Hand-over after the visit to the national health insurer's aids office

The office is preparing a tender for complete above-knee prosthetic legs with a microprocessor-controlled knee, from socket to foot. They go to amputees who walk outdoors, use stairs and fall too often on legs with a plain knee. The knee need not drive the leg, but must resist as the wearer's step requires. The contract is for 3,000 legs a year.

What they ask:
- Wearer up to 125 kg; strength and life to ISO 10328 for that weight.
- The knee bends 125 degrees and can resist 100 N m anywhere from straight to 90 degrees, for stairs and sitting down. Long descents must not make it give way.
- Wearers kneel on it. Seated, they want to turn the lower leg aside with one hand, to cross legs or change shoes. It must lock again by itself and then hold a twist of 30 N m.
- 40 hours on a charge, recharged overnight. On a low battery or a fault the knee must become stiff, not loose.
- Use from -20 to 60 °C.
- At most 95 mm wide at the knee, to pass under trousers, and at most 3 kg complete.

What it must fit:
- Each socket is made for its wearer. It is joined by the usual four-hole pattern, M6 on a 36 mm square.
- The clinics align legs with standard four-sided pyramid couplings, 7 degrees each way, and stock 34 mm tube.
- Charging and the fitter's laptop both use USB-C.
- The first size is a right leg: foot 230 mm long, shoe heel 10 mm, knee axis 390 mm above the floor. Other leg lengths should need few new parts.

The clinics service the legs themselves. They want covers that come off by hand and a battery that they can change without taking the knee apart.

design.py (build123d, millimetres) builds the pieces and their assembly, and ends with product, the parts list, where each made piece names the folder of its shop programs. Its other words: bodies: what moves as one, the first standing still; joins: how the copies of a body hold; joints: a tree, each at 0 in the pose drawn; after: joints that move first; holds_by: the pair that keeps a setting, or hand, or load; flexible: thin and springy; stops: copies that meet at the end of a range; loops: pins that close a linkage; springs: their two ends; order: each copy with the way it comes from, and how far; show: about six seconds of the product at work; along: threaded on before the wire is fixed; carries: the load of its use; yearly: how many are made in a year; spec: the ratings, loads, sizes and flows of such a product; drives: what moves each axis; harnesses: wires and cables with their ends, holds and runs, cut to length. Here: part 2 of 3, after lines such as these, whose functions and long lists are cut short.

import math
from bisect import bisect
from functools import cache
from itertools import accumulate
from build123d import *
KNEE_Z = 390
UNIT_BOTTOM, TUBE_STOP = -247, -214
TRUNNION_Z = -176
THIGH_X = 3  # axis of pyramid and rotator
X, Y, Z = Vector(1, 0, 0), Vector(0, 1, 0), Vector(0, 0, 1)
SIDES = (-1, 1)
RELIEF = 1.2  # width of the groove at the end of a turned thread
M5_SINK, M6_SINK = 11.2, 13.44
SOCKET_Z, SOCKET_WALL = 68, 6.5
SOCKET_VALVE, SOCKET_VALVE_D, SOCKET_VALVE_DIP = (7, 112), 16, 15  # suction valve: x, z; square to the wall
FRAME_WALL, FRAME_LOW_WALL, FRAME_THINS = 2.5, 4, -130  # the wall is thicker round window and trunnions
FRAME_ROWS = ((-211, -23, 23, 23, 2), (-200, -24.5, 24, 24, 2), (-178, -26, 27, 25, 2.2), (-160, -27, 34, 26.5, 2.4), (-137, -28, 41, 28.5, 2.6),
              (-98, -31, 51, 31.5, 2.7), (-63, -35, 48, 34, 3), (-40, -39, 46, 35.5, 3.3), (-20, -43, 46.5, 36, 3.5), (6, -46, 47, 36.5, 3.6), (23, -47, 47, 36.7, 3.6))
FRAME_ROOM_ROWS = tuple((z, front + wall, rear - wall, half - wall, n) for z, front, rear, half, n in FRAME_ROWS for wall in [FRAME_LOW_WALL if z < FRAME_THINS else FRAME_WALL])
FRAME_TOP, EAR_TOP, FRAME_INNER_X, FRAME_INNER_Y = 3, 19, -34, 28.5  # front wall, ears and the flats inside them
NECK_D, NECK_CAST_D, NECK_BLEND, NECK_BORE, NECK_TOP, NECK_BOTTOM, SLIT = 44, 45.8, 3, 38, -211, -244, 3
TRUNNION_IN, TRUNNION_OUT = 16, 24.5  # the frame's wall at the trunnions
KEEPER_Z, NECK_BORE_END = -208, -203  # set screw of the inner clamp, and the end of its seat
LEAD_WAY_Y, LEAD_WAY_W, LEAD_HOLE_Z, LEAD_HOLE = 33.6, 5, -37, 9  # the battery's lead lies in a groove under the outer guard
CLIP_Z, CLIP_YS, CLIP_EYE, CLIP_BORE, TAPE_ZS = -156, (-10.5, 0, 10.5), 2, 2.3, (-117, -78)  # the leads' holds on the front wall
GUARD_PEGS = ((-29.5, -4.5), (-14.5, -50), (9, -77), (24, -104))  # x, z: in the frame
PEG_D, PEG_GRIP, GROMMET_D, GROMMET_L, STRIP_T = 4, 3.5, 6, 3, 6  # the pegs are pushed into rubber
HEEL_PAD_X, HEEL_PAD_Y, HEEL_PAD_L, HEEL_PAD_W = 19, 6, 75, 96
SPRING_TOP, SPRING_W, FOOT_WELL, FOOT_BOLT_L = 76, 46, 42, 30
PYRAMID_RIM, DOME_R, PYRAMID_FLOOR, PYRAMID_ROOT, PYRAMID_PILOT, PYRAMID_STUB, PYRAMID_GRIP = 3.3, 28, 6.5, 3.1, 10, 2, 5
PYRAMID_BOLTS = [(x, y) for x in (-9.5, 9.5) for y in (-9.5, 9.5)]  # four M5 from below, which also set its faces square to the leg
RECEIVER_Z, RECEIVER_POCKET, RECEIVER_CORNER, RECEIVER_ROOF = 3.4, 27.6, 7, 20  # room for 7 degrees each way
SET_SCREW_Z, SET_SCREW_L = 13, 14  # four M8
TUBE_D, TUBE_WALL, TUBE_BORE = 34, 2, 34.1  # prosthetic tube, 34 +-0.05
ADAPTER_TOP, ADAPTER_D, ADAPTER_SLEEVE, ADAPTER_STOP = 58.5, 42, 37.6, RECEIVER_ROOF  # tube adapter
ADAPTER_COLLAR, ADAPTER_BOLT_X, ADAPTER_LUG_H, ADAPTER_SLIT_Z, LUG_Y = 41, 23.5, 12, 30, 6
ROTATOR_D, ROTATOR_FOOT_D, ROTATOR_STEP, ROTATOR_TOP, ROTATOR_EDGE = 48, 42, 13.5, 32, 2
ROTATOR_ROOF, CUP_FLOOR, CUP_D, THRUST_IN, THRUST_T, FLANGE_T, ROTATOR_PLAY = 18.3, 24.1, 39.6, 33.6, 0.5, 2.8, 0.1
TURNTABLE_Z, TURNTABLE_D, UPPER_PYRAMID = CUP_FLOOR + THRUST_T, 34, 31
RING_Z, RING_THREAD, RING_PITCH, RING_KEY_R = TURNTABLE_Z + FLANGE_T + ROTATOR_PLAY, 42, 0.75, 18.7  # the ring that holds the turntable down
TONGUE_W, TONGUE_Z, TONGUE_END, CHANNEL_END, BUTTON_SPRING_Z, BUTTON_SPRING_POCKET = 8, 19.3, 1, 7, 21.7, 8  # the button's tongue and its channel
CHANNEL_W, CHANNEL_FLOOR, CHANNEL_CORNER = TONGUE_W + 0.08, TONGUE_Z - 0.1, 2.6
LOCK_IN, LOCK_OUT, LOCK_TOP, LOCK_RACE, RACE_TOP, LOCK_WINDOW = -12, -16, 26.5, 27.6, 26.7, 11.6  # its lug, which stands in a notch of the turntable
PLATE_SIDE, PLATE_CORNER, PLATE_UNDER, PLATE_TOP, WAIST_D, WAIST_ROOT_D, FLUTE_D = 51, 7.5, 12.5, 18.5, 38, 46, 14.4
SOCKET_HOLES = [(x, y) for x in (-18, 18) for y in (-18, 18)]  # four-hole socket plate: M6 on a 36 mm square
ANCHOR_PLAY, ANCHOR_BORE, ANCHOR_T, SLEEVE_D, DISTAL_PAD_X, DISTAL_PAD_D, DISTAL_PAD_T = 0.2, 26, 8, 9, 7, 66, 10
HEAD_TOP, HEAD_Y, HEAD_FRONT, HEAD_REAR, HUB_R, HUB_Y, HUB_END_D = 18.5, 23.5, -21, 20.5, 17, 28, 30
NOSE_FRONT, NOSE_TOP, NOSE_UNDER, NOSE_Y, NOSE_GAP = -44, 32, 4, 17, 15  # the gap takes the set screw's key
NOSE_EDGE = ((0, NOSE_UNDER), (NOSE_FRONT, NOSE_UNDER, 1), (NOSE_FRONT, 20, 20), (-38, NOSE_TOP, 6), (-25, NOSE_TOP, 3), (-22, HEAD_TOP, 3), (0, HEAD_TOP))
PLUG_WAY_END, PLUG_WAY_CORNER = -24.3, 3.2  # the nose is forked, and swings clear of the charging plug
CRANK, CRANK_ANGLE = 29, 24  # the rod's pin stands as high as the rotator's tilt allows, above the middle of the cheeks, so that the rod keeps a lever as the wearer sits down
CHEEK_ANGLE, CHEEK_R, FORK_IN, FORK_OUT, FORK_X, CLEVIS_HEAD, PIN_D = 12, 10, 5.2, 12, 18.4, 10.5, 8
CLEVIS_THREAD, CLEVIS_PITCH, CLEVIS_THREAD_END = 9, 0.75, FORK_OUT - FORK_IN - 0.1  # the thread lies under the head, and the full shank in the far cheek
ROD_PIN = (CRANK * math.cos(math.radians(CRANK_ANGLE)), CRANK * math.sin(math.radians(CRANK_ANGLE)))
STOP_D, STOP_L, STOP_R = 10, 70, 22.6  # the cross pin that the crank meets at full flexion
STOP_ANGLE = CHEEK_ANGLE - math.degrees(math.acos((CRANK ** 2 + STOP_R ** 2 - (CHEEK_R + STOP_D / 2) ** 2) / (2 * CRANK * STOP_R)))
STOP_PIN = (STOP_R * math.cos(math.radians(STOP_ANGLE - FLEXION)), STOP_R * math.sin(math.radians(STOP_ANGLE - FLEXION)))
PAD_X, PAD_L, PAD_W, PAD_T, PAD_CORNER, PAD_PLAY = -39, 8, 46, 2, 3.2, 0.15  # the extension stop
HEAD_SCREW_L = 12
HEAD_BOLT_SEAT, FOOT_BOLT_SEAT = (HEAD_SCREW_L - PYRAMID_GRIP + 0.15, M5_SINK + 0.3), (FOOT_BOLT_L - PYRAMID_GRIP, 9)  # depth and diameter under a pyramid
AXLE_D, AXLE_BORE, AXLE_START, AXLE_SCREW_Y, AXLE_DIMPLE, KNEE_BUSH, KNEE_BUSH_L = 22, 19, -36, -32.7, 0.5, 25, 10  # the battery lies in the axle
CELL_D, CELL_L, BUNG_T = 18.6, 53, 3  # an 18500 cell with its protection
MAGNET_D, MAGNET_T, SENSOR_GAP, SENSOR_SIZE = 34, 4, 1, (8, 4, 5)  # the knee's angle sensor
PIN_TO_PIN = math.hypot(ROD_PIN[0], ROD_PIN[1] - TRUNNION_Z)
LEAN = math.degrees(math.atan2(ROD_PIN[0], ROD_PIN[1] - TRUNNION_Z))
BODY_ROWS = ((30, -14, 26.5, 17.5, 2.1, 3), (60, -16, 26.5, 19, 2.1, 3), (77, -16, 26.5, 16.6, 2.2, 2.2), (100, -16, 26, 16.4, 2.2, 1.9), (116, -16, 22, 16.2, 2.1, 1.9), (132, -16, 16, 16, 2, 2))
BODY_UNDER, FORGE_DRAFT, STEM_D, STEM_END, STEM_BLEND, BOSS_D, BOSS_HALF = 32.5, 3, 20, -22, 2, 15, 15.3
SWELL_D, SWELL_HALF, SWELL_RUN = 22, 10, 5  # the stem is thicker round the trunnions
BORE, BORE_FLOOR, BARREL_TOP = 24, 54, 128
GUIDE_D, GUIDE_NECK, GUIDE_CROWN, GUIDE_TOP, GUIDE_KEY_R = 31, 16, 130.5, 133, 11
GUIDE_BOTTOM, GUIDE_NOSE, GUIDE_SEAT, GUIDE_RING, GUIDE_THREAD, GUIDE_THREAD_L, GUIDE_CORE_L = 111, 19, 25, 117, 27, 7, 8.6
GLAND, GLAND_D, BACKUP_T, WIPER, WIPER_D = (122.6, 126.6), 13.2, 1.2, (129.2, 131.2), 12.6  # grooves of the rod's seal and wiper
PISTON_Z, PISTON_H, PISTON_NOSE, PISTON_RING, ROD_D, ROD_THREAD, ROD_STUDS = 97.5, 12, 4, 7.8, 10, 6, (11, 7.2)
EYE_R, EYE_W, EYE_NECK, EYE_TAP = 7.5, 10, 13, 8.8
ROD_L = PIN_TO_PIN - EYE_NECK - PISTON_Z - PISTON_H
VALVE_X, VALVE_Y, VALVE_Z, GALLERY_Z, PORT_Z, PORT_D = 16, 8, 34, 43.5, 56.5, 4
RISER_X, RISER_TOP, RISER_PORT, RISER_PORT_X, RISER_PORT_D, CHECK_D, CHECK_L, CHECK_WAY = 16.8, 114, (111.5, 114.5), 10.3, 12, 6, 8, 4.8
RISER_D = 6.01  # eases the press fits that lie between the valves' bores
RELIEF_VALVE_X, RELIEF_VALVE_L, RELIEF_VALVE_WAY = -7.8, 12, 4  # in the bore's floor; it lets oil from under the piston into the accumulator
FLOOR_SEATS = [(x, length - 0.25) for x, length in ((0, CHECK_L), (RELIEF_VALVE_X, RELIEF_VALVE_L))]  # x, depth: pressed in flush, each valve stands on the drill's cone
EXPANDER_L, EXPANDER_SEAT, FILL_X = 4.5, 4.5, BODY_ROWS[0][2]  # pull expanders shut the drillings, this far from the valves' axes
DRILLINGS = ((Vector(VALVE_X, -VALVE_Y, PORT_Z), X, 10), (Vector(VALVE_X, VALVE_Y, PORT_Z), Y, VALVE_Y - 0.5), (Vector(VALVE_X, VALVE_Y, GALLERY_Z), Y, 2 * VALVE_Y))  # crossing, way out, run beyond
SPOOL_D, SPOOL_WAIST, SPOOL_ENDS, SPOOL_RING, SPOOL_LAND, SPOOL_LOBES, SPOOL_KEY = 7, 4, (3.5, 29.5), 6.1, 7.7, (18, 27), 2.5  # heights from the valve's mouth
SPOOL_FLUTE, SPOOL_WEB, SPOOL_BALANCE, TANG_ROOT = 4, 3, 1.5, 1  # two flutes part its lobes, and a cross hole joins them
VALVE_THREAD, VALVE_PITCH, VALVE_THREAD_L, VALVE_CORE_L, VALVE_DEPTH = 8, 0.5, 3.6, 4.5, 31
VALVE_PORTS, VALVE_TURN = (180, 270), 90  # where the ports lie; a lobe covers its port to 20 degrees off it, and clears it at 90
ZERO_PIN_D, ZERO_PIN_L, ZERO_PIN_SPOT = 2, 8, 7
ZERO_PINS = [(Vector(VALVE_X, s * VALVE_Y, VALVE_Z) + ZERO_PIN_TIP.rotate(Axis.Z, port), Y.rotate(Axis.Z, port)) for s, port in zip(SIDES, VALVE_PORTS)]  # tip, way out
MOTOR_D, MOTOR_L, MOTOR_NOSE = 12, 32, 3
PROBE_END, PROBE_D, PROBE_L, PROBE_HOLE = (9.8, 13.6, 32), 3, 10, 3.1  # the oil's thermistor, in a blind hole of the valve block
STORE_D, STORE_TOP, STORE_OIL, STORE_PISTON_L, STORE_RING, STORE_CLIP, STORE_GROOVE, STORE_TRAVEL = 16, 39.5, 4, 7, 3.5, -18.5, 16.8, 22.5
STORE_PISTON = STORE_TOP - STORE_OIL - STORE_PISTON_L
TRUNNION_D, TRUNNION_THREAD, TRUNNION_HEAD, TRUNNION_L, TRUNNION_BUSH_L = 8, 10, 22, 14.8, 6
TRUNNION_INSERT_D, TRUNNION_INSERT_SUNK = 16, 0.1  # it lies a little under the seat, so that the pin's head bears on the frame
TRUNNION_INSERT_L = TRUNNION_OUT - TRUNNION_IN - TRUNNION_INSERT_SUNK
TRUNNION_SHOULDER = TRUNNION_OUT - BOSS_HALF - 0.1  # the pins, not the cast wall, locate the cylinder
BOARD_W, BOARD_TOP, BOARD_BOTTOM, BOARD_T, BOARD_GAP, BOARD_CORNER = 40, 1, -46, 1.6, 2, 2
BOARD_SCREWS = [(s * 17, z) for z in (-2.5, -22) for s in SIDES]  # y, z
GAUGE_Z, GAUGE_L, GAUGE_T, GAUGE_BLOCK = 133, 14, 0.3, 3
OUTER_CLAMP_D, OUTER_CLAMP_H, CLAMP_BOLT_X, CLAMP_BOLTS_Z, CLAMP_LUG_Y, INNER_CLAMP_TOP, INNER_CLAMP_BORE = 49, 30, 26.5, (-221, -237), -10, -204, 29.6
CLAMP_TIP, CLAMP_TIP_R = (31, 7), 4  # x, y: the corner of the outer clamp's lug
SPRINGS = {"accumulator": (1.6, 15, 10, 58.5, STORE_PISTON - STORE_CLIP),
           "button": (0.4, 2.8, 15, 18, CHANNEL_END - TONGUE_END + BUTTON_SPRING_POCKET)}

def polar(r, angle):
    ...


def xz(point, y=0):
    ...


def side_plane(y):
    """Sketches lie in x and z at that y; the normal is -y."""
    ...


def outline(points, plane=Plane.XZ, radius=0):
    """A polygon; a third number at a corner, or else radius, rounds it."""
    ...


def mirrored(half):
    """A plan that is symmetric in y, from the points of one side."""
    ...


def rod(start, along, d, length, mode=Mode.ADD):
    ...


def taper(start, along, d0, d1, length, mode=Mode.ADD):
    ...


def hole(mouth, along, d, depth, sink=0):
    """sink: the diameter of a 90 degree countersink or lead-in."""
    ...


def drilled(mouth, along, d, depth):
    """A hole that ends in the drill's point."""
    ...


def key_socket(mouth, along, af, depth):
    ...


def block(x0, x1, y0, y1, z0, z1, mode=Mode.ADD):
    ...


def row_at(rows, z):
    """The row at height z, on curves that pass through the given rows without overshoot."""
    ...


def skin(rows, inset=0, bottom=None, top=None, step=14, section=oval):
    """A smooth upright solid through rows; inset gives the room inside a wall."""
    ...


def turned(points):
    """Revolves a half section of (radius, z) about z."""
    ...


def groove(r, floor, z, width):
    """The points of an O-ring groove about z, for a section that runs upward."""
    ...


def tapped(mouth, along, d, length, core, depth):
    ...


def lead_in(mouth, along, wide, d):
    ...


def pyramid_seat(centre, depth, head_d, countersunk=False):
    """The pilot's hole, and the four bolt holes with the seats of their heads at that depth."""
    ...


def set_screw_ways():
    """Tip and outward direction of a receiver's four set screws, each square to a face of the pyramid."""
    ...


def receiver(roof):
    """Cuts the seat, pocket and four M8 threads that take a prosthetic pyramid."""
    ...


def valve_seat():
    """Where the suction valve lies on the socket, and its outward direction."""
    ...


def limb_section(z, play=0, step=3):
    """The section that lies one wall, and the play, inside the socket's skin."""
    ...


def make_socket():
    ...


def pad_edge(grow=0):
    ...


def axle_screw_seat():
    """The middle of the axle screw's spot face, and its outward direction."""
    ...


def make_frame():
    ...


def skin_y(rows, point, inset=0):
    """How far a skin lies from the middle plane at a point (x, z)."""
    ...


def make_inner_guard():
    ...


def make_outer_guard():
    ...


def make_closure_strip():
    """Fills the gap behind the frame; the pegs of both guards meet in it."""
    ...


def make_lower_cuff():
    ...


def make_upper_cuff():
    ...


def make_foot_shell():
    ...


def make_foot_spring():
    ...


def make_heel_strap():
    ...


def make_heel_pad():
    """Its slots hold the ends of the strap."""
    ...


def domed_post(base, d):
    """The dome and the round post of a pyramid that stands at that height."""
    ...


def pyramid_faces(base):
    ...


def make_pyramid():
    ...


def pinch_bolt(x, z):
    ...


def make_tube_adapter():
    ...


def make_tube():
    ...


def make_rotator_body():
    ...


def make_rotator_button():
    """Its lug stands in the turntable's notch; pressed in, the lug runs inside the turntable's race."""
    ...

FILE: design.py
def make_rotator_turntable():
    neck, flange, top, w = TURNTABLE_D / 2 - 0.06, CUP_D / 2 - 0.15, TURNTABLE_Z + FLANGE_T, CHANNEL_W / 2
    with BuildPart() as turntable:
        add(domed_post(UPPER_PYRAMID, 2 * neck))
        turned([(0, RACE_TOP), (LOCK_RACE / 2, RACE_TOP), (LOCK_RACE / 2, TURNTABLE_Z), (flange, TURNTABLE_Z), (flange, top), (neck, top, 0.5), (neck, UPPER_PYRAMID), (0, UPPER_PYRAMID)])
        pyramid_faces(UPPER_PYRAMID)
        with BuildSketch(Plane.XY.offset(TURNTABLE_Z)):
            Rectangle(2 * w, -LOCK_OUT, align=(Align.CENTER, Align.MAX))
            with Locations(*[(s * (w - 1.1), LOCK_OUT) for s in SIDES]):  # the cutter runs out, so that the notch's flanks are flat to their ends
                Circle(1.1)
        extrude(amount=RACE_TOP - TURNTABLE_Z, mode=Mode.SUBTRACT)
    return turntable.part


def make_rotator_ring():
    """The turntable's neck runs in it, and its flange under it."""
    bore, r = TURNTABLE_D / 2, RING_THREAD / 2
    with BuildPart() as ring:
        turned([(bore, RING_Z + 0.5), (bore + 0.5, RING_Z), (r - 0.5, RING_Z), (r, RING_Z + 0.5), (r, ROTATOR_TOP), (bore, ROTATOR_TOP)])
        for s in SIDES:  # for the pin spanner
            hole((s * RING_KEY_R, 0, ROTATOR_TOP), -Z, 1.6, 2.5)
    return ring.part


def make_thrust_washer():
    return sleeve(THRUST_IN, CUP_D - 0.3, THRUST_T)


def socket_adapter_blank(stock=0):
    """A square plate on a conical waist, fluted for the screws' heads; stock: on both ends."""
    with BuildPart() as blank:
        turned([(0, RECEIVER_Z - stock), (WAIST_D / 2, RECEIVER_Z - stock), (WAIST_D / 2, RECEIVER_Z + 0.5), (WAIST_ROOT_D / 2, PLATE_UNDER), (0, PLATE_UNDER)])
        for x, y in SOCKET_HOLES:
            hole((x, y, 0), Z, FLUTE_D, PLATE_UNDER)
        with BuildSketch(Plane.XY.offset(PLATE_UNDER)):
            RectangleRounded(PLATE_SIDE, PLATE_SIDE, PLATE_CORNER)
        extrude(amount=PLATE_TOP + stock - PLATE_UNDER)
    return blank.part


def make_socket_adapter():
    with BuildPart() as adapter:
        add(socket_adapter_blank())
        receiver(PLATE_TOP)
        for x, y in SOCKET_HOLES:
            hole((x, y, PLATE_UNDER), Z, 6.6, PLATE_TOP - PLATE_UNDER, M6_SINK)
    return adapter.part


def make_socket_anchor():
    """It holds the socket's floor down right up to the wall."""
    floor = SOCKET_Z + SOCKET_WALL
    with BuildPart() as anchor:
        with BuildSketch():
            add(Pos(-THIGH_X, 0, -floor) * Face(limb_section(floor, ANCHOR_PLAY)))
            Circle(ANCHOR_BORE / 2, mode=Mode.SUBTRACT)
        extrude(amount=ANCHOR_T)
        for x, y in SOCKET_HOLES:
            hole((x, y, 0), Z, 6, ANCHOR_T)
    return anchor.part


def make_distal_pad():
    with BuildPart() as pad:
        rod((0, 0, 0), Z, DISTAL_PAD_D, DISTAL_PAD_T)
    return pad.part


# ---------------------------------------------------------------- knee head and axle

def head_profile():
    """Hub, nose and crank from the side; the hollow under the crank lands on the stop pin."""
    seat, cheek, pin = polar(STOP_R, STOP_ANGLE), Vector(polar(CRANK, CHEEK_ANGLE)), Vector(ROD_PIN)
    out = (pin - cheek).normalized().rotate(Axis.Z, -math.degrees(math.acos((CHEEK_R - EYE_R) / (pin - cheek).length)))  # square to the flank from the cheek to the pin's boss
    with BuildSketch(Plane.XZ) as profile:
        Circle(HUB_R)
        add(outline(NOSE_EDGE[::-1], Plane.XY))
        Polygon((0, 0), polar(HUB_R - 0.5, STOP_ANGLE - 20), polar(STOP_R - STOP_D / 2 + 0.01, STOP_ANGLE), seat, cheek,
                cheek + out * CHEEK_R, pin + out * EYE_R, (pin.X, HEAD_TOP), (0, HEAD_TOP), align=None)
        for centre, r in ((cheek, CHEEK_R), (pin, EYE_R)):
            with Locations(centre):
                Circle(r)
        with Locations(seat):
            Circle(STOP_D / 2 + 0.02, mode=Mode.SUBTRACT)
        fillet(profile.vertices().sort_by_distance((-HUB_R, NOSE_UNDER, 0))[0], 3)
    return profile.sketch


def make_knee_head():
    with BuildPart() as head:
        extrude(head_profile(), HEAD_Y, both=True)
        rod((0, -HUB_Y, 0), Y, HUB_END_D, 2 * HUB_Y)
        for s in SIDES:
            block(-50, HEAD_FRONT + 5, s * NOSE_Y, s * HUB_Y, HEAD_TOP, 40, Mode.SUBTRACT)
            block(HEAD_REAR, 50, s * FORK_OUT, s * HUB_Y, -10, 40, Mode.SUBTRACT)
            hole((0, s * HUB_Y, 0), Y * -s, KNEE_BUSH, HUB_Y, KNEE_BUSH + 0.8)
        block(-50, HEAD_FRONT + 5, -NOSE_GAP / 2, NOSE_GAP / 2, HEAD_TOP, 40, Mode.SUBTRACT)
        extrude(outline(mirrored([(-50, NOSE_GAP / 2), (PLUG_WAY_END, NOSE_GAP / 2, PLUG_WAY_CORNER)]), Plane.XY), HEAD_TOP, dir=Z, mode=Mode.SUBTRACT)
        block(FORK_X, 50, -FORK_IN, FORK_IN, -30, 40, Mode.SUBTRACT)
        hole(xz(ROD_PIN), -Y, CLEVIS_THREAD, FORK_OUT)
        hole(xz(ROD_PIN), Y, PIN_D, FORK_OUT)
        pyramid_seat((THIGH_X, 0, HEAD_TOP), *HEAD_BOLT_SEAT, countersunk=True)
    return head.part


def make_knee_axle():
    """Built along z; the set screw's dimple faces +x."""
    r, bore = AXLE_D / 2 - 0.015, AXLE_BORE / 2
    with BuildPart() as axle:
        turned([(bore, AXLE_START), (r - 0.4, AXLE_START), (r, AXLE_START + 0.7), (r, LEAD_WAY_Y - 0.7), (r - 0.4, LEAD_WAY_Y), (bore + 0.4, LEAD_WAY_Y), (bore, LEAD_WAY_Y - 0.4)])
        hole((AXLE_D / 2 - AXLE_DIMPLE, 0, AXLE_SCREW_Y), X, 4.2, 2)
    return axle.part


def make_extension_pad():
    """Nitrile of 90 Shore A, half sunk in a closed pocket."""
    with BuildPart() as pad:
        extrude(outline(pad_edge(-PAD_PLAY), Plane.XY), PAD_T)
    return pad.part


# ---------------------------------------------------------------- oil damper

@cache
def cylinder_forging():
    """Parted in the plane y = 0, with stock on the barrel, the stem's end and the bosses."""
    slope, r = math.tan(math.radians(FORGE_DRAFT)), STEM_D / 2
    top, end, fall = BARREL_TOP + 2, STEM_END - 1.5, 25 * slope
    swell = [(x, s * z, 2 * SWELL_RUN) for s in SIDES for x, z in ((SWELL_D / 2, SWELL_HALF), (r, SWELL_HALF + SWELL_RUN))[::s]]
    with BuildPart() as forging:
        add(skin(BODY_ROWS, step=6))
        ends = [(0, BODY_UNDER), (25, BODY_UNDER + fall), (25, top - fall), (0, top), (-25, top - fall), (-25, BODY_UNDER + fall)]
        extrude(outline(ends, Plane.YZ), 40, both=True, mode=Mode.INTERSECT)
        turned([(0, end), (r, end + 0.7, 1), *swell, (r, BODY_UNDER - 0.6, STEM_BLEND), (r + STEM_BLEND + 0.1, BODY_UNDER - 0.1), (r + 4, BODY_UNDER + 1.5), (0, BODY_UNDER + 1.5)])
        for s in SIDES:
            taper((0, s * (BOSS_HALF + 1), 0), Y * -s, BOSS_D, BOSS_D + 2 * BOSS_HALF * slope, BOSS_HALF)
    return forging.part


def make_cylinder_body():
    with BuildPart() as body:
        add(cylinder_forging())
        block(-40, 40, -40, 40, STEM_END, BARREL_TOP, Mode.INTERSECT)
        tapped((0, 0, BARREL_TOP), -Z, GUIDE_THREAD, GUIDE_THREAD_L, GUIDE_THREAD - 1, GUIDE_CORE_L)
        lead_in((0, 0, BARREL_TOP - GUIDE_CORE_L), -Z, GUIDE_THREAD - 1, GUIDE_SEAT)
        hole((0, 0, GUIDE_BOTTOM), Z, GUIDE_SEAT, 12)
        lead_in((0, 0, GUIDE_BOTTOM), -Z, GUIDE_SEAT, BORE)
        hole((0, 0, BORE_FLOOR), Z, BORE, 60)
        for x, depth in FLOOR_SEATS:
            drilled((x, 0, BORE_FLOOR), -Z, CHECK_D, depth)
        hole((0, 0, STORE_TOP), Z, CHECK_WAY, CHECK_L)
        drilled((RELIEF_VALVE_X, 0, BORE_FLOOR), -Z, RELIEF_VALVE_WAY, BORE_FLOOR - STORE_TOP)
        hole((0, 0, STEM_END), Z, STORE_D, STORE_TOP - STEM_END)
        lead_in((0, 0, STEM_END), Z, STORE_D + 1, STORE_D)
        hole((0, 0, STORE_CLIP - 1), Z, STORE_GROOVE, 1.1)  # DIN 472 groove
        for s in SIDES:
            hole((0, s * BOSS_HALF, 0), Y * s, BOSS_D + 3, 2)
            hole((0, s * BOSS_HALF, 0), Y * -s, TRUNNION_D + 2, TRUNNION_BUSH_L, TRUNNION_D + 2.6)
            mouth = Vector(VALVE_X, s * VALVE_Y, VALVE_Z)
            hole(mouth, -Z, MOTOR_D + 0.5, 6)
            tapped(mouth, Z, VALVE_THREAD, VALVE_THREAD_L, VALVE_THREAD - VALVE_PITCH, VALVE_CORE_L)
            lead_in(mouth + Z * VALVE_CORE_L, Z, VALVE_THREAD - VALVE_PITCH, SPOOL_D)
            hole(mouth, Z, SPOOL_D, VALVE_DEPTH)
        hole((RISER_X, 0, VALVE_Z), -Z, CHECK_D + 3.5, 6)
        hole((RISER_X, 0, VALVE_Z), Z, RISER_D, RISER_TOP - VALVE_Z)
        taper((RISER_X, 0, RISER_TOP), Z, RISER_D, 0, 0.3 * RISER_D, Mode.SUBTRACT)
        hole((RISER_PORT_X, 0, RISER_PORT[0]), Z, RISER_PORT_D, RISER_PORT[1] - RISER_PORT[0])
        for crossing, out, run in DRILLINGS:
            hole(crossing - out * run, out, PORT_D, run + 15)
        for tip, out in ZERO_PINS:
            hole(tip, out, ZERO_PIN_D, ZERO_PIN_L)
            hole(tip + out * ZERO_PIN_SPOT, out, PORT_D, 5)
        tapped((FILL_X + 0.5, 0, GALLERY_Z), -X, 5, 7, 4.2, FILL_X + 0.5)
        drilled(PROBE_END, Z, PROBE_HOLE, PROBE_L)
    return body.part


def make_rod_guide():
    spigot, thread, head, neck, lip, seat = GUIDE_SEAT / 2 - 0.02, GUIDE_THREAD / 2, GUIDE_D / 2, GUIDE_NECK / 2, ROD_D / 2 + 0.05, ROD_D / 2 + 1
    start, land = BARREL_TOP - GUIDE_THREAD_L + 0.5, RISER_PORT[1]
    with BuildPart() as guide:
        turned([(seat, GUIDE_BOTTOM + 0.4), (seat + 0.4, GUIDE_BOTTOM), (GUIDE_NOSE / 2, GUIDE_BOTTOM), (GUIDE_NOSE / 2, land), (spigot - 0.4, land), (spigot, land + 0.4),
                *groove(spigot, spigot - 1.15, GUIDE_RING, 2), (spigot, start), (thread, start + 1), (thread, BARREL_TOP - 1.5), (thread - 0.7, BARREL_TOP - 1.5),
                (thread - 0.7, BARREL_TOP), (head, BARREL_TOP), (head, GUIDE_CROWN, 3), (neck, GUIDE_TOP, 8), (lip, GUIDE_TOP), (lip, GUIDE_BOTTOM + 10), (seat, GUIDE_BOTTOM + 10)])
        for (z0, z1), d in ((GLAND, GLAND_D), (WIPER, WIPER_D)):
            hole((0, 0, z0), Z, d, z1 - z0)
        for s in SIDES:  # for the pin spanner
            hole((s * GUIDE_KEY_R, 0, GUIDE_TOP), -Z, 2.5, 4)
    return guide.part


def make_piston():
    """Its nose is turned down, so that the flexion port stays open to the end of the stroke."""
    r, nose = BORE / 2 - 0.025, BORE / 2 - 3
    with BuildPart() as piston:
        turned([(ROD_THREAD / 2, 0), (nose, 0), (nose, PISTON_NOSE), (r - 0.4, PISTON_NOSE), (r, PISTON_NOSE + 0.6), *groove(r, r - 1.7, PISTON_RING, 2.6),
                (r, PISTON_H - 0.6), (r - 0.4, PISTON_H), (ROD_THREAD / 2, PISTON_H)])
    return piston.part


def make_piston_rod():
    r, stud = ROD_D / 2 - 0.015, ROD_THREAD / 2
    low, high = ([(r, -1.5), (r - 0.5, 0), (stud - 0.65, 0), (stud - 0.65, RELIEF), (stud, RELIEF), (stud, end - 0.6), (stud - 0.6, end), (0, end)] for end in ROD_STUDS)
    with BuildPart() as piston_rod:
        turned([*[(x, -z) for x, z in reversed(low)], *[(x, ROD_L + z) for x, z in high]])
    return piston_rod.part


def eye_profile(neck=EYE_NECK):
    with BuildSketch(Plane.XZ) as side:
        Circle(EYE_R)
        Rectangle(EYE_W, neck, align=(Align.CENTER, Align.MAX))
        fillet(side.vertices().filter_by_position(Axis.Y, -EYE_R, -1), 4.2)
    return side.sketch


def make_rod_eye():
    with BuildPart() as eye:
        extrude(eye_profile(), EYE_W / 2, both=True)
        hole((0, EYE_W / 2, 0), -Y, PIN_D + 2, EYE_W, PIN_D + 2.5)
        tapped((0, 0, -EYE_NECK), Z, ROD_THREAD, EYE_TAP, 5, EYE_NECK)
    return eye.part


def make_clevis_bolt():
    r, head, thread, length = PIN_D / 2 - 0.01, CLEVIS_HEAD / 2, CLEVIS_THREAD / 2, 2 * FORK_OUT
    with BuildPart() as bolt:
        turned([(0, -2.6), (head - 0.5, -2.6), (head, -2.1), (head, 0), (r, 0), (r, RELIEF), (thread, RELIEF), (thread, CLEVIS_THREAD_END - 0.6),
                (r, CLEVIS_THREAD_END, 0.4), (r, length - 0.6), (r - 0.6, length), (0, length)])
        key_socket((0, 0, -2.6), Z, 4, 2.5)
        hole((0, 0, -2.6), Z, 4, 3)
    return bolt.part


def make_trunnion_insert():
    """Carries the pin's thread, and spreads its load over more of the casting."""
    return sleeve(TRUNNION_THREAD, TRUNNION_INSERT_D, TRUNNION_INSERT_L)


def make_trunnion_pin():
    r, thread, head, wall = TRUNNION_D / 2 - 0.02, TRUNNION_THREAD / 2, TRUNNION_HEAD / 2, TRUNNION_SHOULDER
    with BuildPart() as pin:
        turned([(0, -3), (4.5, -3, 4), (head, -1), (head, 0), (thread - 0.7, 0), (thread - 0.7, RELIEF), (thread, RELIEF), (thread, wall - 0.6), (thread - 0.6, wall), (r, wall),
                (r, TRUNNION_L - 0.5), (r - 0.5, TRUNNION_L), (0, TRUNNION_L)])
        key_socket((0, 0, -3), Z, 5, 3.5)
        hole((0, 0, -3), Z, 5, 4.2)
    return pin.part


def make_accumulator_piston():
    r = STORE_D / 2 - 0.04
    with BuildPart() as piston:
        turned([(0, 0), (r, 0), *groove(r, r - 1.24, STORE_RING, 2), (r, STORE_PISTON_L - 0.5), (r - 0.5, STORE_PISTON_L), (0, STORE_PISTON_L)])
        tapped((0, 0, 0), Z, 3, 3.6, 2.5, 4.6)  # for the rod that holds it in place while the damper is filled
    return piston.part


def make_valve_spool():
    """The lobe toward +x throttles the port, and the cross hole puts the same pressure behind the other lobe, which runs on as the tang.
    The oil leaves along the flutes and round the waist. Both ends and the seal see only the accumulator's pressure."""
    r, waist, (start, end), (low, high) = SPOOL_D / 2 - 0.012, SPOOL_WAIST / 2, SPOOL_ENDS, SPOOL_LOBES
    with BuildPart() as spool:
        turned([(0, start), (r, start), *groove(r, SPOOL_D / 2 - 0.85, SPOOL_RING, 1.4), (r, SPOOL_LAND), (waist, SPOOL_LAND), (waist, low), (r, low), (r, end - 0.4), (r - 0.4, end), (0, end)])
        extrude(outline([(-SPOOL_FLUTE / 2, end), (-SPOOL_FLUTE / 2, high, TANG_ROOT), (SPOOL_D, high), (SPOOL_D, end)]), SPOOL_D, both=True, mode=Mode.SUBTRACT)
        for s in SIDES:
            with BuildSketch(side_plane(s * SPOOL_WEB / 2)):
                with Locations((0, (low + end) / 2)):
                    SlotCenterToCenter(end - low, SPOOL_FLUTE, rotation=90)
            extrude(amount=SPOOL_D, dir=Y * s, mode=Mode.SUBTRACT)
        hole((-SPOOL_D / 2, 0, PORT_Z - VALVE_Z), X, SPOOL_BALANCE, SPOOL_D)
        key_socket((0, 0, start), Z, SPOOL_KEY, 3)
        hole((0, 0, start), Z, SPOOL_KEY, 3.4)
    return spool.part


def make_control_board():
    """Its x is the leg's y, its y runs up the shin."""
    with BuildPart() as board:
        with BuildSketch():
            with Locations((0, (BOARD_TOP + BOARD_BOTTOM) / 2)):
                RectangleRounded(BOARD_W, BOARD_TOP - BOARD_BOTTOM, BOARD_CORNER)
            with Locations(*BOARD_SCREWS):
                Circle(1.1, mode=Mode.SUBTRACT)
        extrude(amount=BOARD_T)
    return board.part

# ---------------------------------------------------------------- tube clamp

def make_inner_clamp():
    r, bore, way, flange = NECK_BORE / 2 - 0.03, TUBE_BORE / 2, INNER_CLAMP_BORE / 2, NECK_D / 2 - 0.1
    with BuildPart() as clamp:
        turned([(bore, UNIT_BOTTOM + 0.8), (bore + 0.8, UNIT_BOTTOM), (flange - 0.8, UNIT_BOTTOM), (flange, UNIT_BOTTOM + 0.8), (flange, NECK_BOTTOM), (r, NECK_BOTTOM),
                (r, INNER_CLAMP_TOP - 0.6), (r - 0.6, INNER_CLAMP_TOP), (way + 0.5, INNER_CLAMP_TOP), (way, INNER_CLAMP_TOP - 0.5), (way, TUBE_STOP), (bore, TUBE_STOP)])
        block(0, 30, -SLIT / 2, SLIT / 2, UNIT_BOTTOM, INNER_CLAMP_TOP, Mode.SUBTRACT)
        hole((0, 0, KEEPER_Z), Y, 4, 30)
    return clamp.part


def outer_clamp_plan(z):
    """The lugs' flanks run straight into the band, and stand as ribs beside the bolts' heads."""
    r, tips = OUTER_CLAMP_D / 2, [Vector(tip) for tip in mirrored([CLAMP_TIP])]
    roots = [tip.normalized().rotate(Axis.Z, -s * math.degrees(math.acos(r / tip.length))) * r for tip, s in zip(tips, SIDES)]
    with BuildSketch(Plane.XY.offset(z)) as plan:
        with BuildLine():
            ThreePointArc(roots[0], (-r, 0), roots[1])
            Polyline(roots[1], *reversed(tips), roots[0])
        make_face()
        fillet(plan.vertices().group_by(Axis.X)[-1], CLAMP_TIP_R)
    return plan.sketch


def make_outer_clamp():
    with BuildPart() as clamp:
        extrude(outer_clamp_plan(NECK_BOTTOM), OUTER_CLAMP_H)
        hole((0, 0, NECK_BOTTOM + OUTER_CLAMP_H), -Z, NECK_D + 0.05, OUTER_CLAMP_H, NECK_D + 1.05)
        block(0, 40, -SLIT / 2, SLIT / 2, NECK_BOTTOM, NECK_TOP, Mode.SUBTRACT)
        for z in CLAMP_BOLTS_Z:
            pinch_bolt(CLAMP_BOLT_X, z)
    return clamp.part


# ---------------------------------------------------------------- springs and bought parts

def sleeve(bore, d, length):
    with BuildPart() as part:
        rod((0, 0, 0), Z, d, length)
        hole((0, 0, 0), Z, bore, length)
    return part.part


def coil(name):
    wire, outer, _, _, fitted = SPRINGS[name]
    return sleeve(outer - 2 * wire, outer, fitted)


def make_accumulator_spring():
    return coil("accumulator")


def make_button_spring():
    return coil("button")


def make_screw(d, length, head, key):
    """head: its half section above or below the bearing face; none for a set screw."""
    top = head[-1][1] if head else 0
    with BuildPart() as screw:
        turned([(0, -length), (0.4 * d, -length), (d / 2, 0.1 * d - length), *(head or [(d / 2, 0)]), (0, top)])
        key_socket((0, 0, top), -Z, key, 0.4 * d)
    return screw.part


def make_cap_screw(d, length, head_d, key):
    return make_screw(d, length, [(d / 2, 0), (head_d / 2, 0), (head_d / 2, 0.9 * d), (head_d / 2 - 0.1 * d, d)], key)


def make_pan_screw(d, length, head_d, head_h, key):
    return make_screw(d, length, [(d / 2, 0), (head_d / 2, 0), (head_d / 2, 0.4 * head_h), (0.3 * head_d, head_h)], key)


def make_dowel(d, length, edge):
    with BuildPart() as dowel:
        rod((0, 0, 0), Z, d, length)
        chamfer(dowel.edges().filter_by(GeomType.CIRCLE), edge)
    return dowel.part


def make_sunk_screw(d, length, key):
    return make_screw(d, length, [(d / 2, -0.62 * d), (1.12 * d, 0)], key)


def make_circlip():
    r = STORE_GROOVE / 2
    with BuildPart() as clip:
        with BuildSketch():
            Circle(r)
            with Locations((0, -0.3)):
                Circle(r - 1.7, mode=Mode.SUBTRACT)
            with Locations((-3.8, -5), (3.8, -5)):
                Circle(1.7)
                Circle(0.85, mode=Mode.SUBTRACT)
            Rectangle(4.2, 2 * r, align=(Align.CENTER, Align.MAX), mode=Mode.SUBTRACT)
        extrude(amount=-1)
    return clip.part


def make_o_ring(bore, cord):
    with BuildPart() as ring:
        Torus((bore + cord) / 2, cord / 2)
    return ring.part


def make_backup_ring():
    with BuildPart() as ring:
        add(sleeve(ROD_D, GLAND_D, BACKUP_T))
        block(0, GLAND_D, -0.05, 0.05, 0, BACKUP_T, Mode.SUBTRACT)
    return ring.part


def make_lined_bush(bore, length, wall=1):
    """Wrapped steel bush with a PTFE lining, 0.04 over its H7 seat."""
    inside, r = bore / 2 + 0.015, bore / 2 + wall + 0.02
    with BuildPart() as bush:
        turned([(inside, 0), (r - 0.2, 0), (r, 0.6), (r, length - 0.6), (r - 0.2, length), (inside, length)])
    return bush.part


def make_check_valve():
    """It opens toward +z."""
    with BuildPart() as valve:
        add(make_dowel(CHECK_D + 0.04, CHECK_L, 0.5))
        hole((0, 0, 0), Z, 3.6, 2)
        hole((0, 0, CHECK_L), -Z, 4.4, 2)
    return valve.part


def make_relief_valve():
    """It opens toward -z."""
    with BuildPart() as valve:
        add(make_dowel(CHECK_D + 0.04, RELIEF_VALVE_L, 0.5))
        hole((0, 0, 0), Z, 3.6, 1)
        hole((0, 0, RELIEF_VALVE_L), -Z, 2, 1)
    return valve.part


def make_valve_motor():
    with BuildPart() as motor:
        rod((0, 0, 0), -Z, MOTOR_D, MOTOR_L)
        rod((0, 0, 0), Z, VALVE_THREAD, MOTOR_NOSE)
        hole((0, 0, MOTOR_NOSE), -Z, 3.04, 9)
    return motor.part


def make_motor_shaft():
    with BuildPart() as shaft:
        rod((0, 0, MOTOR_NOSE), -Z, 3, 8.95)
        with BuildSketch(Plane.XY.offset(MOTOR_NOSE)):
            RegularPolygon(SPOOL_KEY / 2 - 0.02, 6, major_radius=False)
        extrude(amount=3.2)
    return shaft.part


def make_angle_sensor():
    long, wide, high = SENSOR_SIZE
    with BuildPart() as sensor:
        block(-long / 2, long / 2, 0, wide, -high, 0)
    return sensor.part


def make_strain_gauges():
    """A foil with two gauges in front and two behind, and the potted block that its leads leave."""
    r = TUBE_D / 2 - TUBE_WALL - 0.02
    with BuildPart() as gauges:
        add(sleeve(2 * (r - GAUGE_T), 2 * r, GAUGE_L))
        block(-r, GAUGE_BLOCK - r, -3, 3, GAUGE_L / 2, GAUGE_L)
        rod((0, 0, 0), Z, 2 * r, GAUGE_L, Mode.INTERSECT)
    return gauges.part


def make_cable_clip():
    with BuildPart() as clip:
        block(-4, 4, -3, 3, 0, 0.8)
        rod((-2, 0, CLIP_EYE), X, CLIP_BORE + 1.4, 4)
        hole((-2, 0, CLIP_EYE), X, CLIP_BORE, 4)
    return clip.part


def make_suction_valve():
    r, length = SOCKET_VALVE_D / 2 - 0.05, SOCKET_WALL + 0.3
    with BuildPart() as valve:
        turned([(0, -length), (r, -length), (r, 0), (r + 3.5, 0), (r + 3.5, 3, 1), (4, 3), (4, 5, 1), (0, 5)])
    return valve.part


# ---------------------------------------------------------------- places

def place(origin, along, across=None):
    """Puts a piece's z along a direction."""
    return Location(Plane(origin, x_dir=across, z_dir=along))


def on_front_wall(y, z, off=0.25):
    """On the inside of the frame's front wall, z inward and x downward."""
    def wall(y, z):
        _, front, rear, half, n = row_at(FRAME_ROOM_ROWS, z)
        return Vector((front + rear) / 2 - (rear - front) / 2 * (1 - abs(y / half) ** n) ** (1 / n), y, z)
    down, across = wall(y, z - 1) - wall(y, z + 1), wall(y + 3, z) - wall(y - 3, z)
    return place(wall(y, z), down.cross(across), down) * Pos(0, 0, off)


KNEE = Pos(0, 0, KNEE_Z)
CLIPS, *TAPES = ([KNEE * on_front_wall(y, z) for y in CLIP_YS] for z in (CLIP_Z, *TAPE_ZS))
ANKLE = Pos(0, 0, SPRING_TOP)
THIGH = KNEE * Pos(THIGH_X, 0, HEAD_TOP)
SOCKET_BASE = THIGH * Pos(0, 0, UPPER_PYRAMID)
SOCKET_INSIDE = KNEE * Pos(0, 0, SOCKET_Z + SOCKET_WALL)
BUTTON_SEAT = THIGH * place((0, CHANNEL_END, BUTTON_SPRING_Z), -Y)
SET_SCREWS = [base * place(tip, way) for base in (ANKLE, THIGH, SOCKET_BASE) for tip, way in set_screw_ways()]
AXLE = KNEE * place((0, 0, 0), Y, axle_screw_seat()[1])
SENSOR = KNEE * Pos(0, -FRAME_INNER_Y, -MAGNET_D / 2 - SENSOR_GAP)
BOARD = KNEE * place((FRAME_INNER_X + BOARD_GAP, 0, 0), X, Y)
CYLINDER = KNEE * Pos(0, 0, TRUNNION_Z) * Rot(0, LEAN, 0)
VALVES = [CYLINDER * Pos(VALVE_X, s * VALVE_Y, VALVE_Z) for s in SIDES]
SPOOLS = [valve * Rot(0, 0, port + opened) for valve, port, opened in zip(VALVES, VALVE_PORTS, (0, VALVE_TURN))]  # standing: flexion shut, extension open
PROBE = CYLINDER * Pos(PROBE_END)
EXPANDERS = [CYLINDER * place(crossing + out * EXPANDER_SEAT, out) for crossing, out, _ in DRILLINGS]
TRUNNIONS = [KNEE * place((0, s * TRUNNION_OUT, TRUNNION_Z), Y * -s, X) for s in SIDES]

if __name__ == "__main__":
    pyramid, trunnion_pin, spool, set_screw = make_pyramid(), make_trunnion_pin(), make_valve_spool(), make_screw(8, SET_SCREW_L, None, 4)
    assembly = Compound(children=[
        Pos(HEEL_PAD_X, HEEL_PAD_Y, 0) * make_heel_pad(),  # Heel pad-1
        Location() * make_heel_strap(),  # Heel strap-1
        Location() * make_foot_shell(),  # Foot shell-1
        Location() * make_foot_spring(),  # Foot spring-1
        *[base * pyramid for base in (ANKLE, THIGH)],  # Pyramid
        *[ANKLE * place((*bolt, PYRAMID_GRIP - FOOT_BOLT_L), -Z) * make_cap_screw(5, FOOT_BOLT_L, 8.5, 4) for bolt in PYRAMID_BOLTS],  # Foot bolt
        *[THIGH * place((*bolt, PYRAMID_GRIP - HEAD_SCREW_L), -Z) * make_sunk_screw(5, HEAD_SCREW_L, 3) for bolt in PYRAMID_BOLTS],  # Pyramid screw
        *[spot * Pos(0, 0, SET_SCREW_L) * set_screw for spot in SET_SCREWS],  # Alignment screw
        ANKLE * make_tube_adapter(),  # Tube adapter-1
        ANKLE * place((ADAPTER_BOLT_X, LUG_Y, ADAPTER_TOP - ADAPTER_LUG_H / 2), Y) * make_cap_screw(5, 16, 8.5, 4),  # Adapter bolt-1
        ANKLE * Pos(0, 0, ADAPTER_STOP) * make_tube(),  # Tube-1
        Pos(0, 0, GAUGE_Z) * make_strain_gauges(),  # Strain gauges-1
        Location() * make_lower_cuff(),  # Lower cuff-1
        Location() * make_upper_cuff(),  # Upper cuff-1

        KNEE * make_frame(),  # Frame-1
        KNEE * make_inner_clamp(),  # Inner clamp-1
        KNEE * make_outer_clamp(),  # Outer clamp-1
        *[KNEE * place((CLAMP_BOLT_X, LUG_Y, z), Y) * make_cap_screw(5, 16, 8.5, 4) for z in CLAMP_BOLTS_Z],  # Clamp bolt
        KNEE * place((0, INNER_CLAMP_BORE / 2 + 8, KEEPER_Z), Y) * make_screw(4, 8, None, 2),  # Keeper screw-1
        KNEE * make_inner_guard(),  # Inner guard-1
        KNEE * make_outer_guard(),  # Outer guard-1
        KNEE * make_closure_strip(),  # Closure strip-1
        *[KNEE * place(xz(peg, s * skin_y(FRAME_ROWS, peg, FRAME_WALL)), Y * s) * sleeve(PEG_GRIP, GROMMET_D, GROMMET_L) for s in SIDES for peg in GUARD_PEGS],  # Peg grommet
        KNEE * Pos(PAD_X, 0, NOSE_UNDER - PAD_T) * make_extension_pad(),  # Extension pad-1
        KNEE * place(xz(STOP_PIN, -STOP_L / 2), Y) * make_dowel(STOP_D, STOP_L, 1),  # Stop pin-1
        BOARD * make_control_board(),  # Control board-1
        *[BOARD * Pos(*spot, -BOARD_GAP) * sleeve(2.2, 4, BOARD_GAP) for spot in BOARD_SCREWS],  # Board spacer
        *[BOARD * Pos(*spot, BOARD_T) * make_pan_screw(2, 8, 4, 1.6, 1.3) for spot in BOARD_SCREWS],  # Board screw
        *[spot * make_cable_clip() for spot in CLIPS],  # Cable clip
        KNEE * place((0, FRAME_INNER_Y, LEAD_HOLE_Z), Y) * sleeve(LEAD_HOLE - 2, LEAD_HOLE, 5),  # Lead grommet-1
        SENSOR * make_angle_sensor(),  # Angle sensor-1

        AXLE * make_knee_axle(),  # Knee axle-1
        AXLE * place((AXLE_D / 2 - AXLE_DIMPLE + 8, 0, AXLE_SCREW_Y), X) * make_screw(4, 8, None, 2),  # Axle screw-1
        AXLE * Pos(0, 0, -CELL_L / 2 - BUNG_T) * make_dowel(CELL_D, CELL_L, 0.6),  # Battery-1
        *[AXLE * Pos(0, 0, z) * sleeve(6, AXLE_BORE + 0.4, BUNG_T) for z in (-CELL_L / 2 - 2 * BUNG_T, CELL_L / 2 - BUNG_T)],  # Battery bung
        *[KNEE * place((0, s * HUB_Y, 0), Y * s) * sleeve(AXLE_D + 0.2, HUB_END_D, 1) for s in SIDES],  # Knee washer
        KNEE * make_knee_head(),  # Knee head-1
        *[KNEE * place((0, s * HUB_Y, 0), Y * -s) * make_lined_bush(AXLE_D, KNEE_BUSH_L, (KNEE_BUSH - AXLE_D) / 2) for s in SIDES],  # Knee bush
        KNEE * place((0, -HEAD_Y, 0), -Y) * sleeve(HUB_END_D + 0.1, MAGNET_D, MAGNET_T),  # Ring magnet-1
        KNEE * place(xz(ROD_PIN, -FORK_OUT), Y) * make_clevis_bolt(),  # Clevis bolt-1

        CYLINDER * make_cylinder_body(),  # Cylinder body-1
        *[CYLINDER * place((0, s * BOSS_HALF, 0), Y * -s) * make_lined_bush(TRUNNION_D, TRUNNION_BUSH_L) for s in SIDES],  # Trunnion bush
        *[spot * Pos(0, 0, TRUNNION_INSERT_SUNK) * make_trunnion_insert() for spot in TRUNNIONS],  # Trunnion insert
        *[spot * trunnion_pin for spot in TRUNNIONS],  # Trunnion pin
        CYLINDER * make_rod_guide(),  # Rod guide-1
        CYLINDER * Pos(0, 0, GUIDE_RING) * make_o_ring(22, 1.5),  # Guide O-ring-1
        CYLINDER * Pos(0, 0, (sum(GLAND) - BACKUP_T) / 2) * make_o_ring(ROD_D, 2),  # Rod O-ring-1
        CYLINDER * Pos(0, 0, GLAND[1] - BACKUP_T) * make_backup_ring(),  # Back-up ring-1
        CYLINDER * Pos(0, 0, sum(WIPER) / 2) * make_o_ring(ROD_D, 1.5),  # Wiper O-ring-1
        CYLINDER * Pos(0, 0, GUIDE_BOTTOM) * make_lined_bush(ROD_D, 10),  # Rod bush-1
        CYLINDER * Pos(0, 0, PISTON_Z) * make_piston(),  # Piston-1
        CYLINDER * Pos(0, 0, PISTON_Z + PISTON_RING) * make_o_ring(20, 2),  # Piston O-ring-1
        CYLINDER * Pos(0, 0, PISTON_Z + PISTON_H) * make_piston_rod(),  # Piston rod-1
        CYLINDER * Pos(0, 0, PIN_TO_PIN) * make_rod_eye(),  # Rod eye-1
        CYLINDER * place((0, -EYE_W / 2, PIN_TO_PIN), Y) * make_lined_bush(PIN_D, EYE_W),  # Eye bush-1
        *[CYLINDER * Pos(x, 0, BORE_FLOOR - CHECK_L) * make_check_valve() for x in (0, RISER_X)],  # Check valve
        CYLINDER * Pos(RELIEF_VALVE_X, 0, BORE_FLOOR - RELIEF_VALVE_L) * make_relief_valve(),  # Relief valve-1
        *[spot * make_dowel(PORT_D + 0.04, EXPANDER_L, 0.2) for spot in EXPANDERS],  # Expander plug
        CYLINDER * Pos(RISER_X, 0, VALVE_Z) * make_dowel(CHECK_D + 0.04, 6.5, 0.2),  # Riser plug-1
        CYLINDER * place((FILL_X, 0, GALLERY_Z), X) * make_screw(5, 5, None, 2.5),  # Fill screw-1
        *[CYLINDER * place(tip, out) * make_dowel(ZERO_PIN_D, ZERO_PIN_L, 0.2) for tip, out in ZERO_PINS],  # Zero pin
        *[spot * spool for spot in SPOOLS],  # Valve spool
        *[spot * Pos(0, 0, SPOOL_RING) * make_o_ring(5, 1) for spot in SPOOLS],  # Spool O-ring
        *[spot * Pos(0, 0, MOTOR_NOSE) * sleeve(3.2, 7, SPOOL_ENDS[0] - MOTOR_NOSE) for spot in VALVES],  # Spool washer
        *[spot * make_valve_motor() for spot in VALVES],  # Valve motor
        *[spot * make_motor_shaft() for spot in SPOOLS],  # Motor shaft
        PROBE * make_dowel(PROBE_D, PROBE_L, 0.5),  # Oil thermistor-1
        CYLINDER * Pos(0, 0, STORE_PISTON) * make_accumulator_piston(),  # Accumulator piston-1
        CYLINDER * Pos(0, 0, STORE_PISTON + STORE_RING) * make_o_ring(13, 1.5),  # Accumulator O-ring-1
        CYLINDER * Pos(0, 0, STORE_CLIP) * make_accumulator_spring(),  # Accumulator spring-1
        CYLINDER * Pos(0, 0, STORE_CLIP) * make_circlip(),  # Accumulator circlip-1

        THIGH * make_rotator_body(),  # Rotator body-1
        THIGH * make_rotator_button(),  # Rotator button-1
        BUTTON_SEAT * make_button_spring(),  # Button spring-1
        THIGH * Pos(0, 0, CUP_FLOOR) * make_thrust_washer(),  # Thrust washer-1
        THIGH * make_rotator_turntable(),  # Rotator turntable-1
        THIGH * make_rotator_ring(),  # Rotator ring-1
        SOCKET_BASE * make_socket_adapter(),  # Socket adapter-1
        *[SOCKET_BASE * place((x, y, PLATE_UNDER), -Z) * make_sunk_screw(6, 20, 4) for x, y in SOCKET_HOLES],  # Socket screw
        KNEE * make_socket(),  # Socket-1
        *[KNEE * Pos(THIGH_X + x, y, SOCKET_Z) * sleeve(6.4, SLEEVE_D, SOCKET_WALL) for x, y in SOCKET_HOLES],  # Socket sleeve
        SOCKET_INSIDE * Pos(THIGH_X, 0) * make_socket_anchor(),  # Socket anchor-1
        SOCKET_INSIDE * Pos(DISTAL_PAD_X, 0, ANCHOR_T) * make_distal_pad(),  # Distal pad-1
        KNEE * place(*valve_seat()) * make_suction_valve(),  # Suction valve-1
    ])


# ---------------------------------------------------------------- the product

def point(base, x=0, y=0, z=0):
    return list((base * Pos(x, y, z)).position)


def way(base, x=0, y=0, z=1):
    return list(Vector(point(base, x, y, z)) - base.position)


def copies(name, count=2, first=1):
    return [f"{name}-{n}" for n in range(first, first + count)]


def thread(male, d, pitch, start, along, length):
    return {"male": male, "d": d, "pitch": pitch, "from": list(start), "to": list(Vector(start) + along * length)}


def made(name, material, finish, *threads):
    return {name: {"folder": name.lower().replace(" ", "_"), "material": material, "finish": finish, **({"threads": list(threads)} if threads else {})}}


def put(names, side=None, travel=30):
    return {"put": [names] if isinstance(names, str) else names, **({"from": list(side), "travel": travel} if side else {})}


def from_both_sides(name, travel=20):
    return [put(copy, Y * s, travel) for copy, s in zip(copies(name), SIDES)]


def group(name, side, travel, *steps):
    """Builds a group aside and puts it in."""
    return [{"group": name, "steps": list(steps)}, put("@" + name, side, travel)]


def alignment_screws(first):
    return [put(f"Alignment screw-{n}", way(SET_SCREWS[n - 1]), 16) for n in range(first, first + 4)]


def socket(reference, **words):
    return {"board": "Control board-1", "ref": reference, **words}


def wall_holds(n):
    return {"clip": {"by": f"Cable clip-{n + 1}", "at": point(CLIPS[n], z=CLIP_EYE), "along": way(CLIPS[n], -1, 0, 0)},
            **{f"tape {k}": {"by": "tape", "on": "Frame-1", "at": point(row[n], z=1.1), "along": way(row[n], -1, 0, 0)} for k, row in enumerate(TAPES, 1)}}


def wires(start, size, *cores, skip=0):
    return [[net, f"{start}.{n}", f"board.{n + skip}", f"{size} flex {colour}", amps] for n, (net, colour, amps) in enumerate(cores, 1)]


def valve_lead(n, net, thermistor=False):
    """A motor's lead; the oil thermistor's two wires join it under the motor."""
    s = SIDES[n]
    fork, loop = point(CYLINDER, 8, 12.5 * s, -11), [point(CYLINDER, -3, 13.5 * s, -13), point(CYLINDER, -14, 11 * s, -3), *UP_THE_WALL]
    ends = {"motor": {"on": f"Valve motor-{n + 1}", "by": "lead", "at": point(VALVES[n], -1, 2 * s, -MOTOR_L), "out": DOWN, "row": list(Y), "pitch": 0.8}, "board": socket(f"J{n + 2}")}
    holds, runs = wall_holds(2 * n), [["motor", 72, fork, *loop]]
    cores = wires("motor", "AWG30", (f"{net}1", "red", 0.3), (f"{net}2", "white", 0.3), ("+3V3", "blue", 0.005), ("GND", "black", 0.005), (f"{net}_A", "yellow", 0.001), (f"{net}_B", "green", 0.001))
    if thermistor:
        ends["probe"] = {"on": "Oil thermistor-1", "by": "lead", "at": point(PROBE), "out": DOWN, "row": list(Y), "pitch": 0.8}
        holds["fork"] = {"at": fork, "along": way(CYLINDER, -2, 0, -1)}
        runs = [["motor", 17, "fork"], ["probe", 45, "fork"], ["fork", 55, *loop]]
        cores += wires("probe", "AWG30", ("OIL", "orange", 0.001), ("GND", "grey", 0.001), skip=len(cores))
    return {"name": VALVE_NAMES[n].capitalize() + " lead", "after": "Trunnion pin-2", "ends": ends, "holds": holds, "runs": [{"via": via, "cover": "twisted"} for via in runs], "wires": cores}


def accumulator_at(knee):
    """How far the rod's volume has pushed the accumulator's piston at that flexion."""
    x, z = polar(CRANK, CRANK_ANGLE - knee)
    return round((PIN_TO_PIN - math.hypot(x, z - TRUNNION_Z)) * (ROD_D / STORE_D) ** 2, 1)


ALLOY, ALUMINIUM, STAINLESS, BRONZE, STEEL = "aluminium 7075-T6", "aluminium 6061-T6", "stainless steel 304", "phosphor bronze", "alloy steel 42CrMo4"
BRIGHT, NICKEL, BLACK, SILVER_GREY, CUFF_GREY = "aluminium", "nickel-plated steel", "black anodised aluminium", "#9b979b plastic", "#797781 plastic"
UP, BACK, DOWN = way(CYLINDER), way(CYLINDER, 1, 0, 0), way(CYLINDER, z=-1)
GROMMETS = copies("Peg grommet", 4), copies("Peg grommet", 4, 5)
UP_THE_WALL = "clip", 40, "tape 1", 40, "tape 2", 32, "board"
VALVE_NAMES = "flexion valve", "extension valve"
GEAR_MOTOR = "coreless DC gear motor 12 mm, planetary 100:1, with two-channel encoder and hexagon shaft, 3.7 V, 150 rpm idle, 0.05 N m at 0.3 A"

DAMPER_STEPS = [
    put("Cylinder body-1"), *from_both_sides("Trunnion bush"), put("Check valve-1", UP, 90), put("Relief valve-1", UP, 95), put("Check valve-2", DOWN, 90), put("Riser plug-1", DOWN, 75),
    *[put(copy, way(spot), 15) for copy, spot in zip(copies("Expander plug", 3), EXPANDERS)], *[put(copy, way(CYLINDER, *out), 15) for copy, (_, out) in zip(copies("Zero pin"), ZERO_PINS)],
    put("Oil thermistor-1", DOWN, 15),
    *group("accumulator", DOWN, 70, put("Accumulator piston-1"), put("Accumulator O-ring-1", UP, 8)), put("Accumulator spring-1", DOWN, 60), put("Accumulator circlip-1", DOWN, 10),
    *group("piston", UP, 40, put("Rod guide-1"), put("Guide O-ring-1", DOWN, 10), put("Back-up ring-1", DOWN, 20), put("Rod O-ring-1", DOWN, 20), put("Wiper O-ring-1", UP, 10),
           put("Rod bush-1", DOWN, 20), put("Piston rod-1", UP, 50), put("Piston-1", DOWN, 15), put("Piston O-ring-1", DOWN, 15),
           *group("eye", UP, 15, put("Rod eye-1"), put("Eye bush-1", Y, 15))),
    *[step for n, name in enumerate(VALVE_NAMES, 1) for step in (
        *group(name, DOWN, 95, put(f"Valve spool-{n}"), put(f"Spool O-ring-{n}", DOWN, 8)), put(f"Spool washer-{n}", DOWN, 70), put([f"Valve motor-{n}", f"Motor shaft-{n}"], DOWN, 70))],
    # With both valves open, the damper is evacuated and filled with 27 ml of hydraulic oil ISO VG 15. The oil is no piece
    put("Fill screw-1", BACK, 15)]

KNEE_STEPS = [
    put("Frame-1"), *from_both_sides("Trunnion insert"), put("Stop pin-1", Y, 80), *[put(grommets, Y * s, 15) for grommets, s in zip(GROMMETS, SIDES)], put("Lead grommet-1", Y, 15), put("Extension pad-1", Z, 15),
    {"put": copies("Cable clip", 3), "path": [[15, 0, 0], [0, 0, 190]]},
    put(copies("Board spacer", 4), Z, 50), {"put": ["Control board-1"], "path": [[0, 0, 70]]}, put(copies("Board screw", 4), X, 60),
    put("Inner clamp-1", -Z, 70), put("Keeper screw-1", Y, 15), put("Outer clamp-1", -Z, 50),
    *group("tube", -Z, 60, put("Tube-1"), put("Strain gauges-1", Z, 50)), put(copies("Clamp bolt"), Y), put("Angle sensor-1", X, 40),
    *group("damper", UP, 230, *DAMPER_STEPS), *from_both_sides("Trunnion pin", 30),
    *group("knee head", Z, 50, put("Knee head-1"), *from_both_sides("Knee bush"), put("Ring magnet-1", -Y, 10), put("Pyramid-2", Z, 15), put(copies("Pyramid screw", 4), -Z, 45)),
    put(copies("Knee washer"), Z, 40), put("Knee axle-1", -Y, 80), put("Axle screw-1", way(AXLE, 1, 0, 0), 20), put("Clevis bolt-1", -Y, 50),
    put("Battery bung-1", -Y, 15), put("Battery-1", Y, 75), put("Battery bung-2", Y, 20)]

product = {
    "name": "Microprocessor prosthetic knee leg",
    "yearly": 3000,
    "pieces": {
        **made("Socket", "PP", "#2b3345 plastic"),
        **made("Socket anchor", ALLOY, BRIGHT),
        **made("Distal pad", "foam", "white plastic"),
        **made("Socket adapter", STEEL, NICKEL),
        **made("Rotator turntable", STEEL, NICKEL),
        **made("Rotator ring", BRONZE, "nickel", thread(True, RING_THREAD, RING_PITCH, (0, 0, ROTATOR_TOP), -Z, ROTATOR_TOP - RING_Z)),
        **made("Thrust washer", BRONZE, "bronze"),
        **made("Rotator body", STEEL, NICKEL, thread(False, RING_THREAD, RING_PITCH, (0, 0, ROTATOR_TOP), -Z, ROTATOR_TOP - RING_Z)),
        **made("Rotator button", STEEL, NICKEL),
        **made("Pyramid", STEEL, NICKEL),
        **made("Knee head", ALLOY, BRIGHT, thread(False, CLEVIS_THREAD, CLEVIS_PITCH, xz(ROD_PIN, -FORK_OUT), Y, FORK_OUT - FORK_IN)),
        **made("Knee axle", STEEL, NICKEL),
        **made("Clevis bolt", STEEL, "blackened steel", thread(True, CLEVIS_THREAD, CLEVIS_PITCH, (0, 0, RELIEF), Z, CLEVIS_THREAD_END - RELIEF)),
        **made("Extension pad", "rubber NBR", "black rubber"),
        **made("Frame", "aluminium A356", "#242b52 paint", *[thread(False, TRUNNION_INSERT_D, 1, (0, s * TRUNNION_IN, TRUNNION_Z), Y * s, TRUNNION_OUT - TRUNNION_IN) for s in SIDES]),
        **made("Inner guard", "ASA", SILVER_GREY),
        **made("Outer guard", "ASA", SILVER_GREY),
        **made("Closure strip", "rubber EPDM", "#57524d plastic"),
        **made("Cylinder body", ALUMINIUM, BRIGHT, thread(False, GUIDE_THREAD, 1, (0, 0, BARREL_TOP), -Z, GUIDE_THREAD_L),
               *[thread(False, VALVE_THREAD, VALVE_PITCH, (VALVE_X, s * VALVE_Y, VALVE_Z), Z, VALVE_THREAD_L) for s in SIDES]),
        **made("Rod guide", ALLOY, BRIGHT, thread(True, GUIDE_THREAD, 1, (0, 0, BARREL_TOP - 1.5), -Z, GUIDE_THREAD_L - 2)),
        **made("Piston", BRONZE, "bronze", thread(False, ROD_THREAD, 1, (0, 0, PISTON_H), -Z, PISTON_H)),
        **made("Piston rod", STEEL, "chrome", thread(True, ROD_THREAD, 1, (0, 0, -RELIEF), -Z, ROD_STUDS[0] - RELIEF), thread(True, ROD_THREAD, 1, (0, 0, ROD_L + RELIEF), Z, ROD_STUDS[1] - RELIEF)),
        **made("Rod eye", STEEL, NICKEL, thread(False, ROD_THREAD, 1, (0, 0, -EYE_NECK), Z, EYE_TAP)),

        **made("Trunnion insert", STEEL, NICKEL, thread(True, TRUNNION_INSERT_D, 1, (0, 0, 0), Z, TRUNNION_INSERT_L), thread(False, TRUNNION_THREAD, 1, (0, 0, 0), Z, TRUNNION_INSERT_L)),
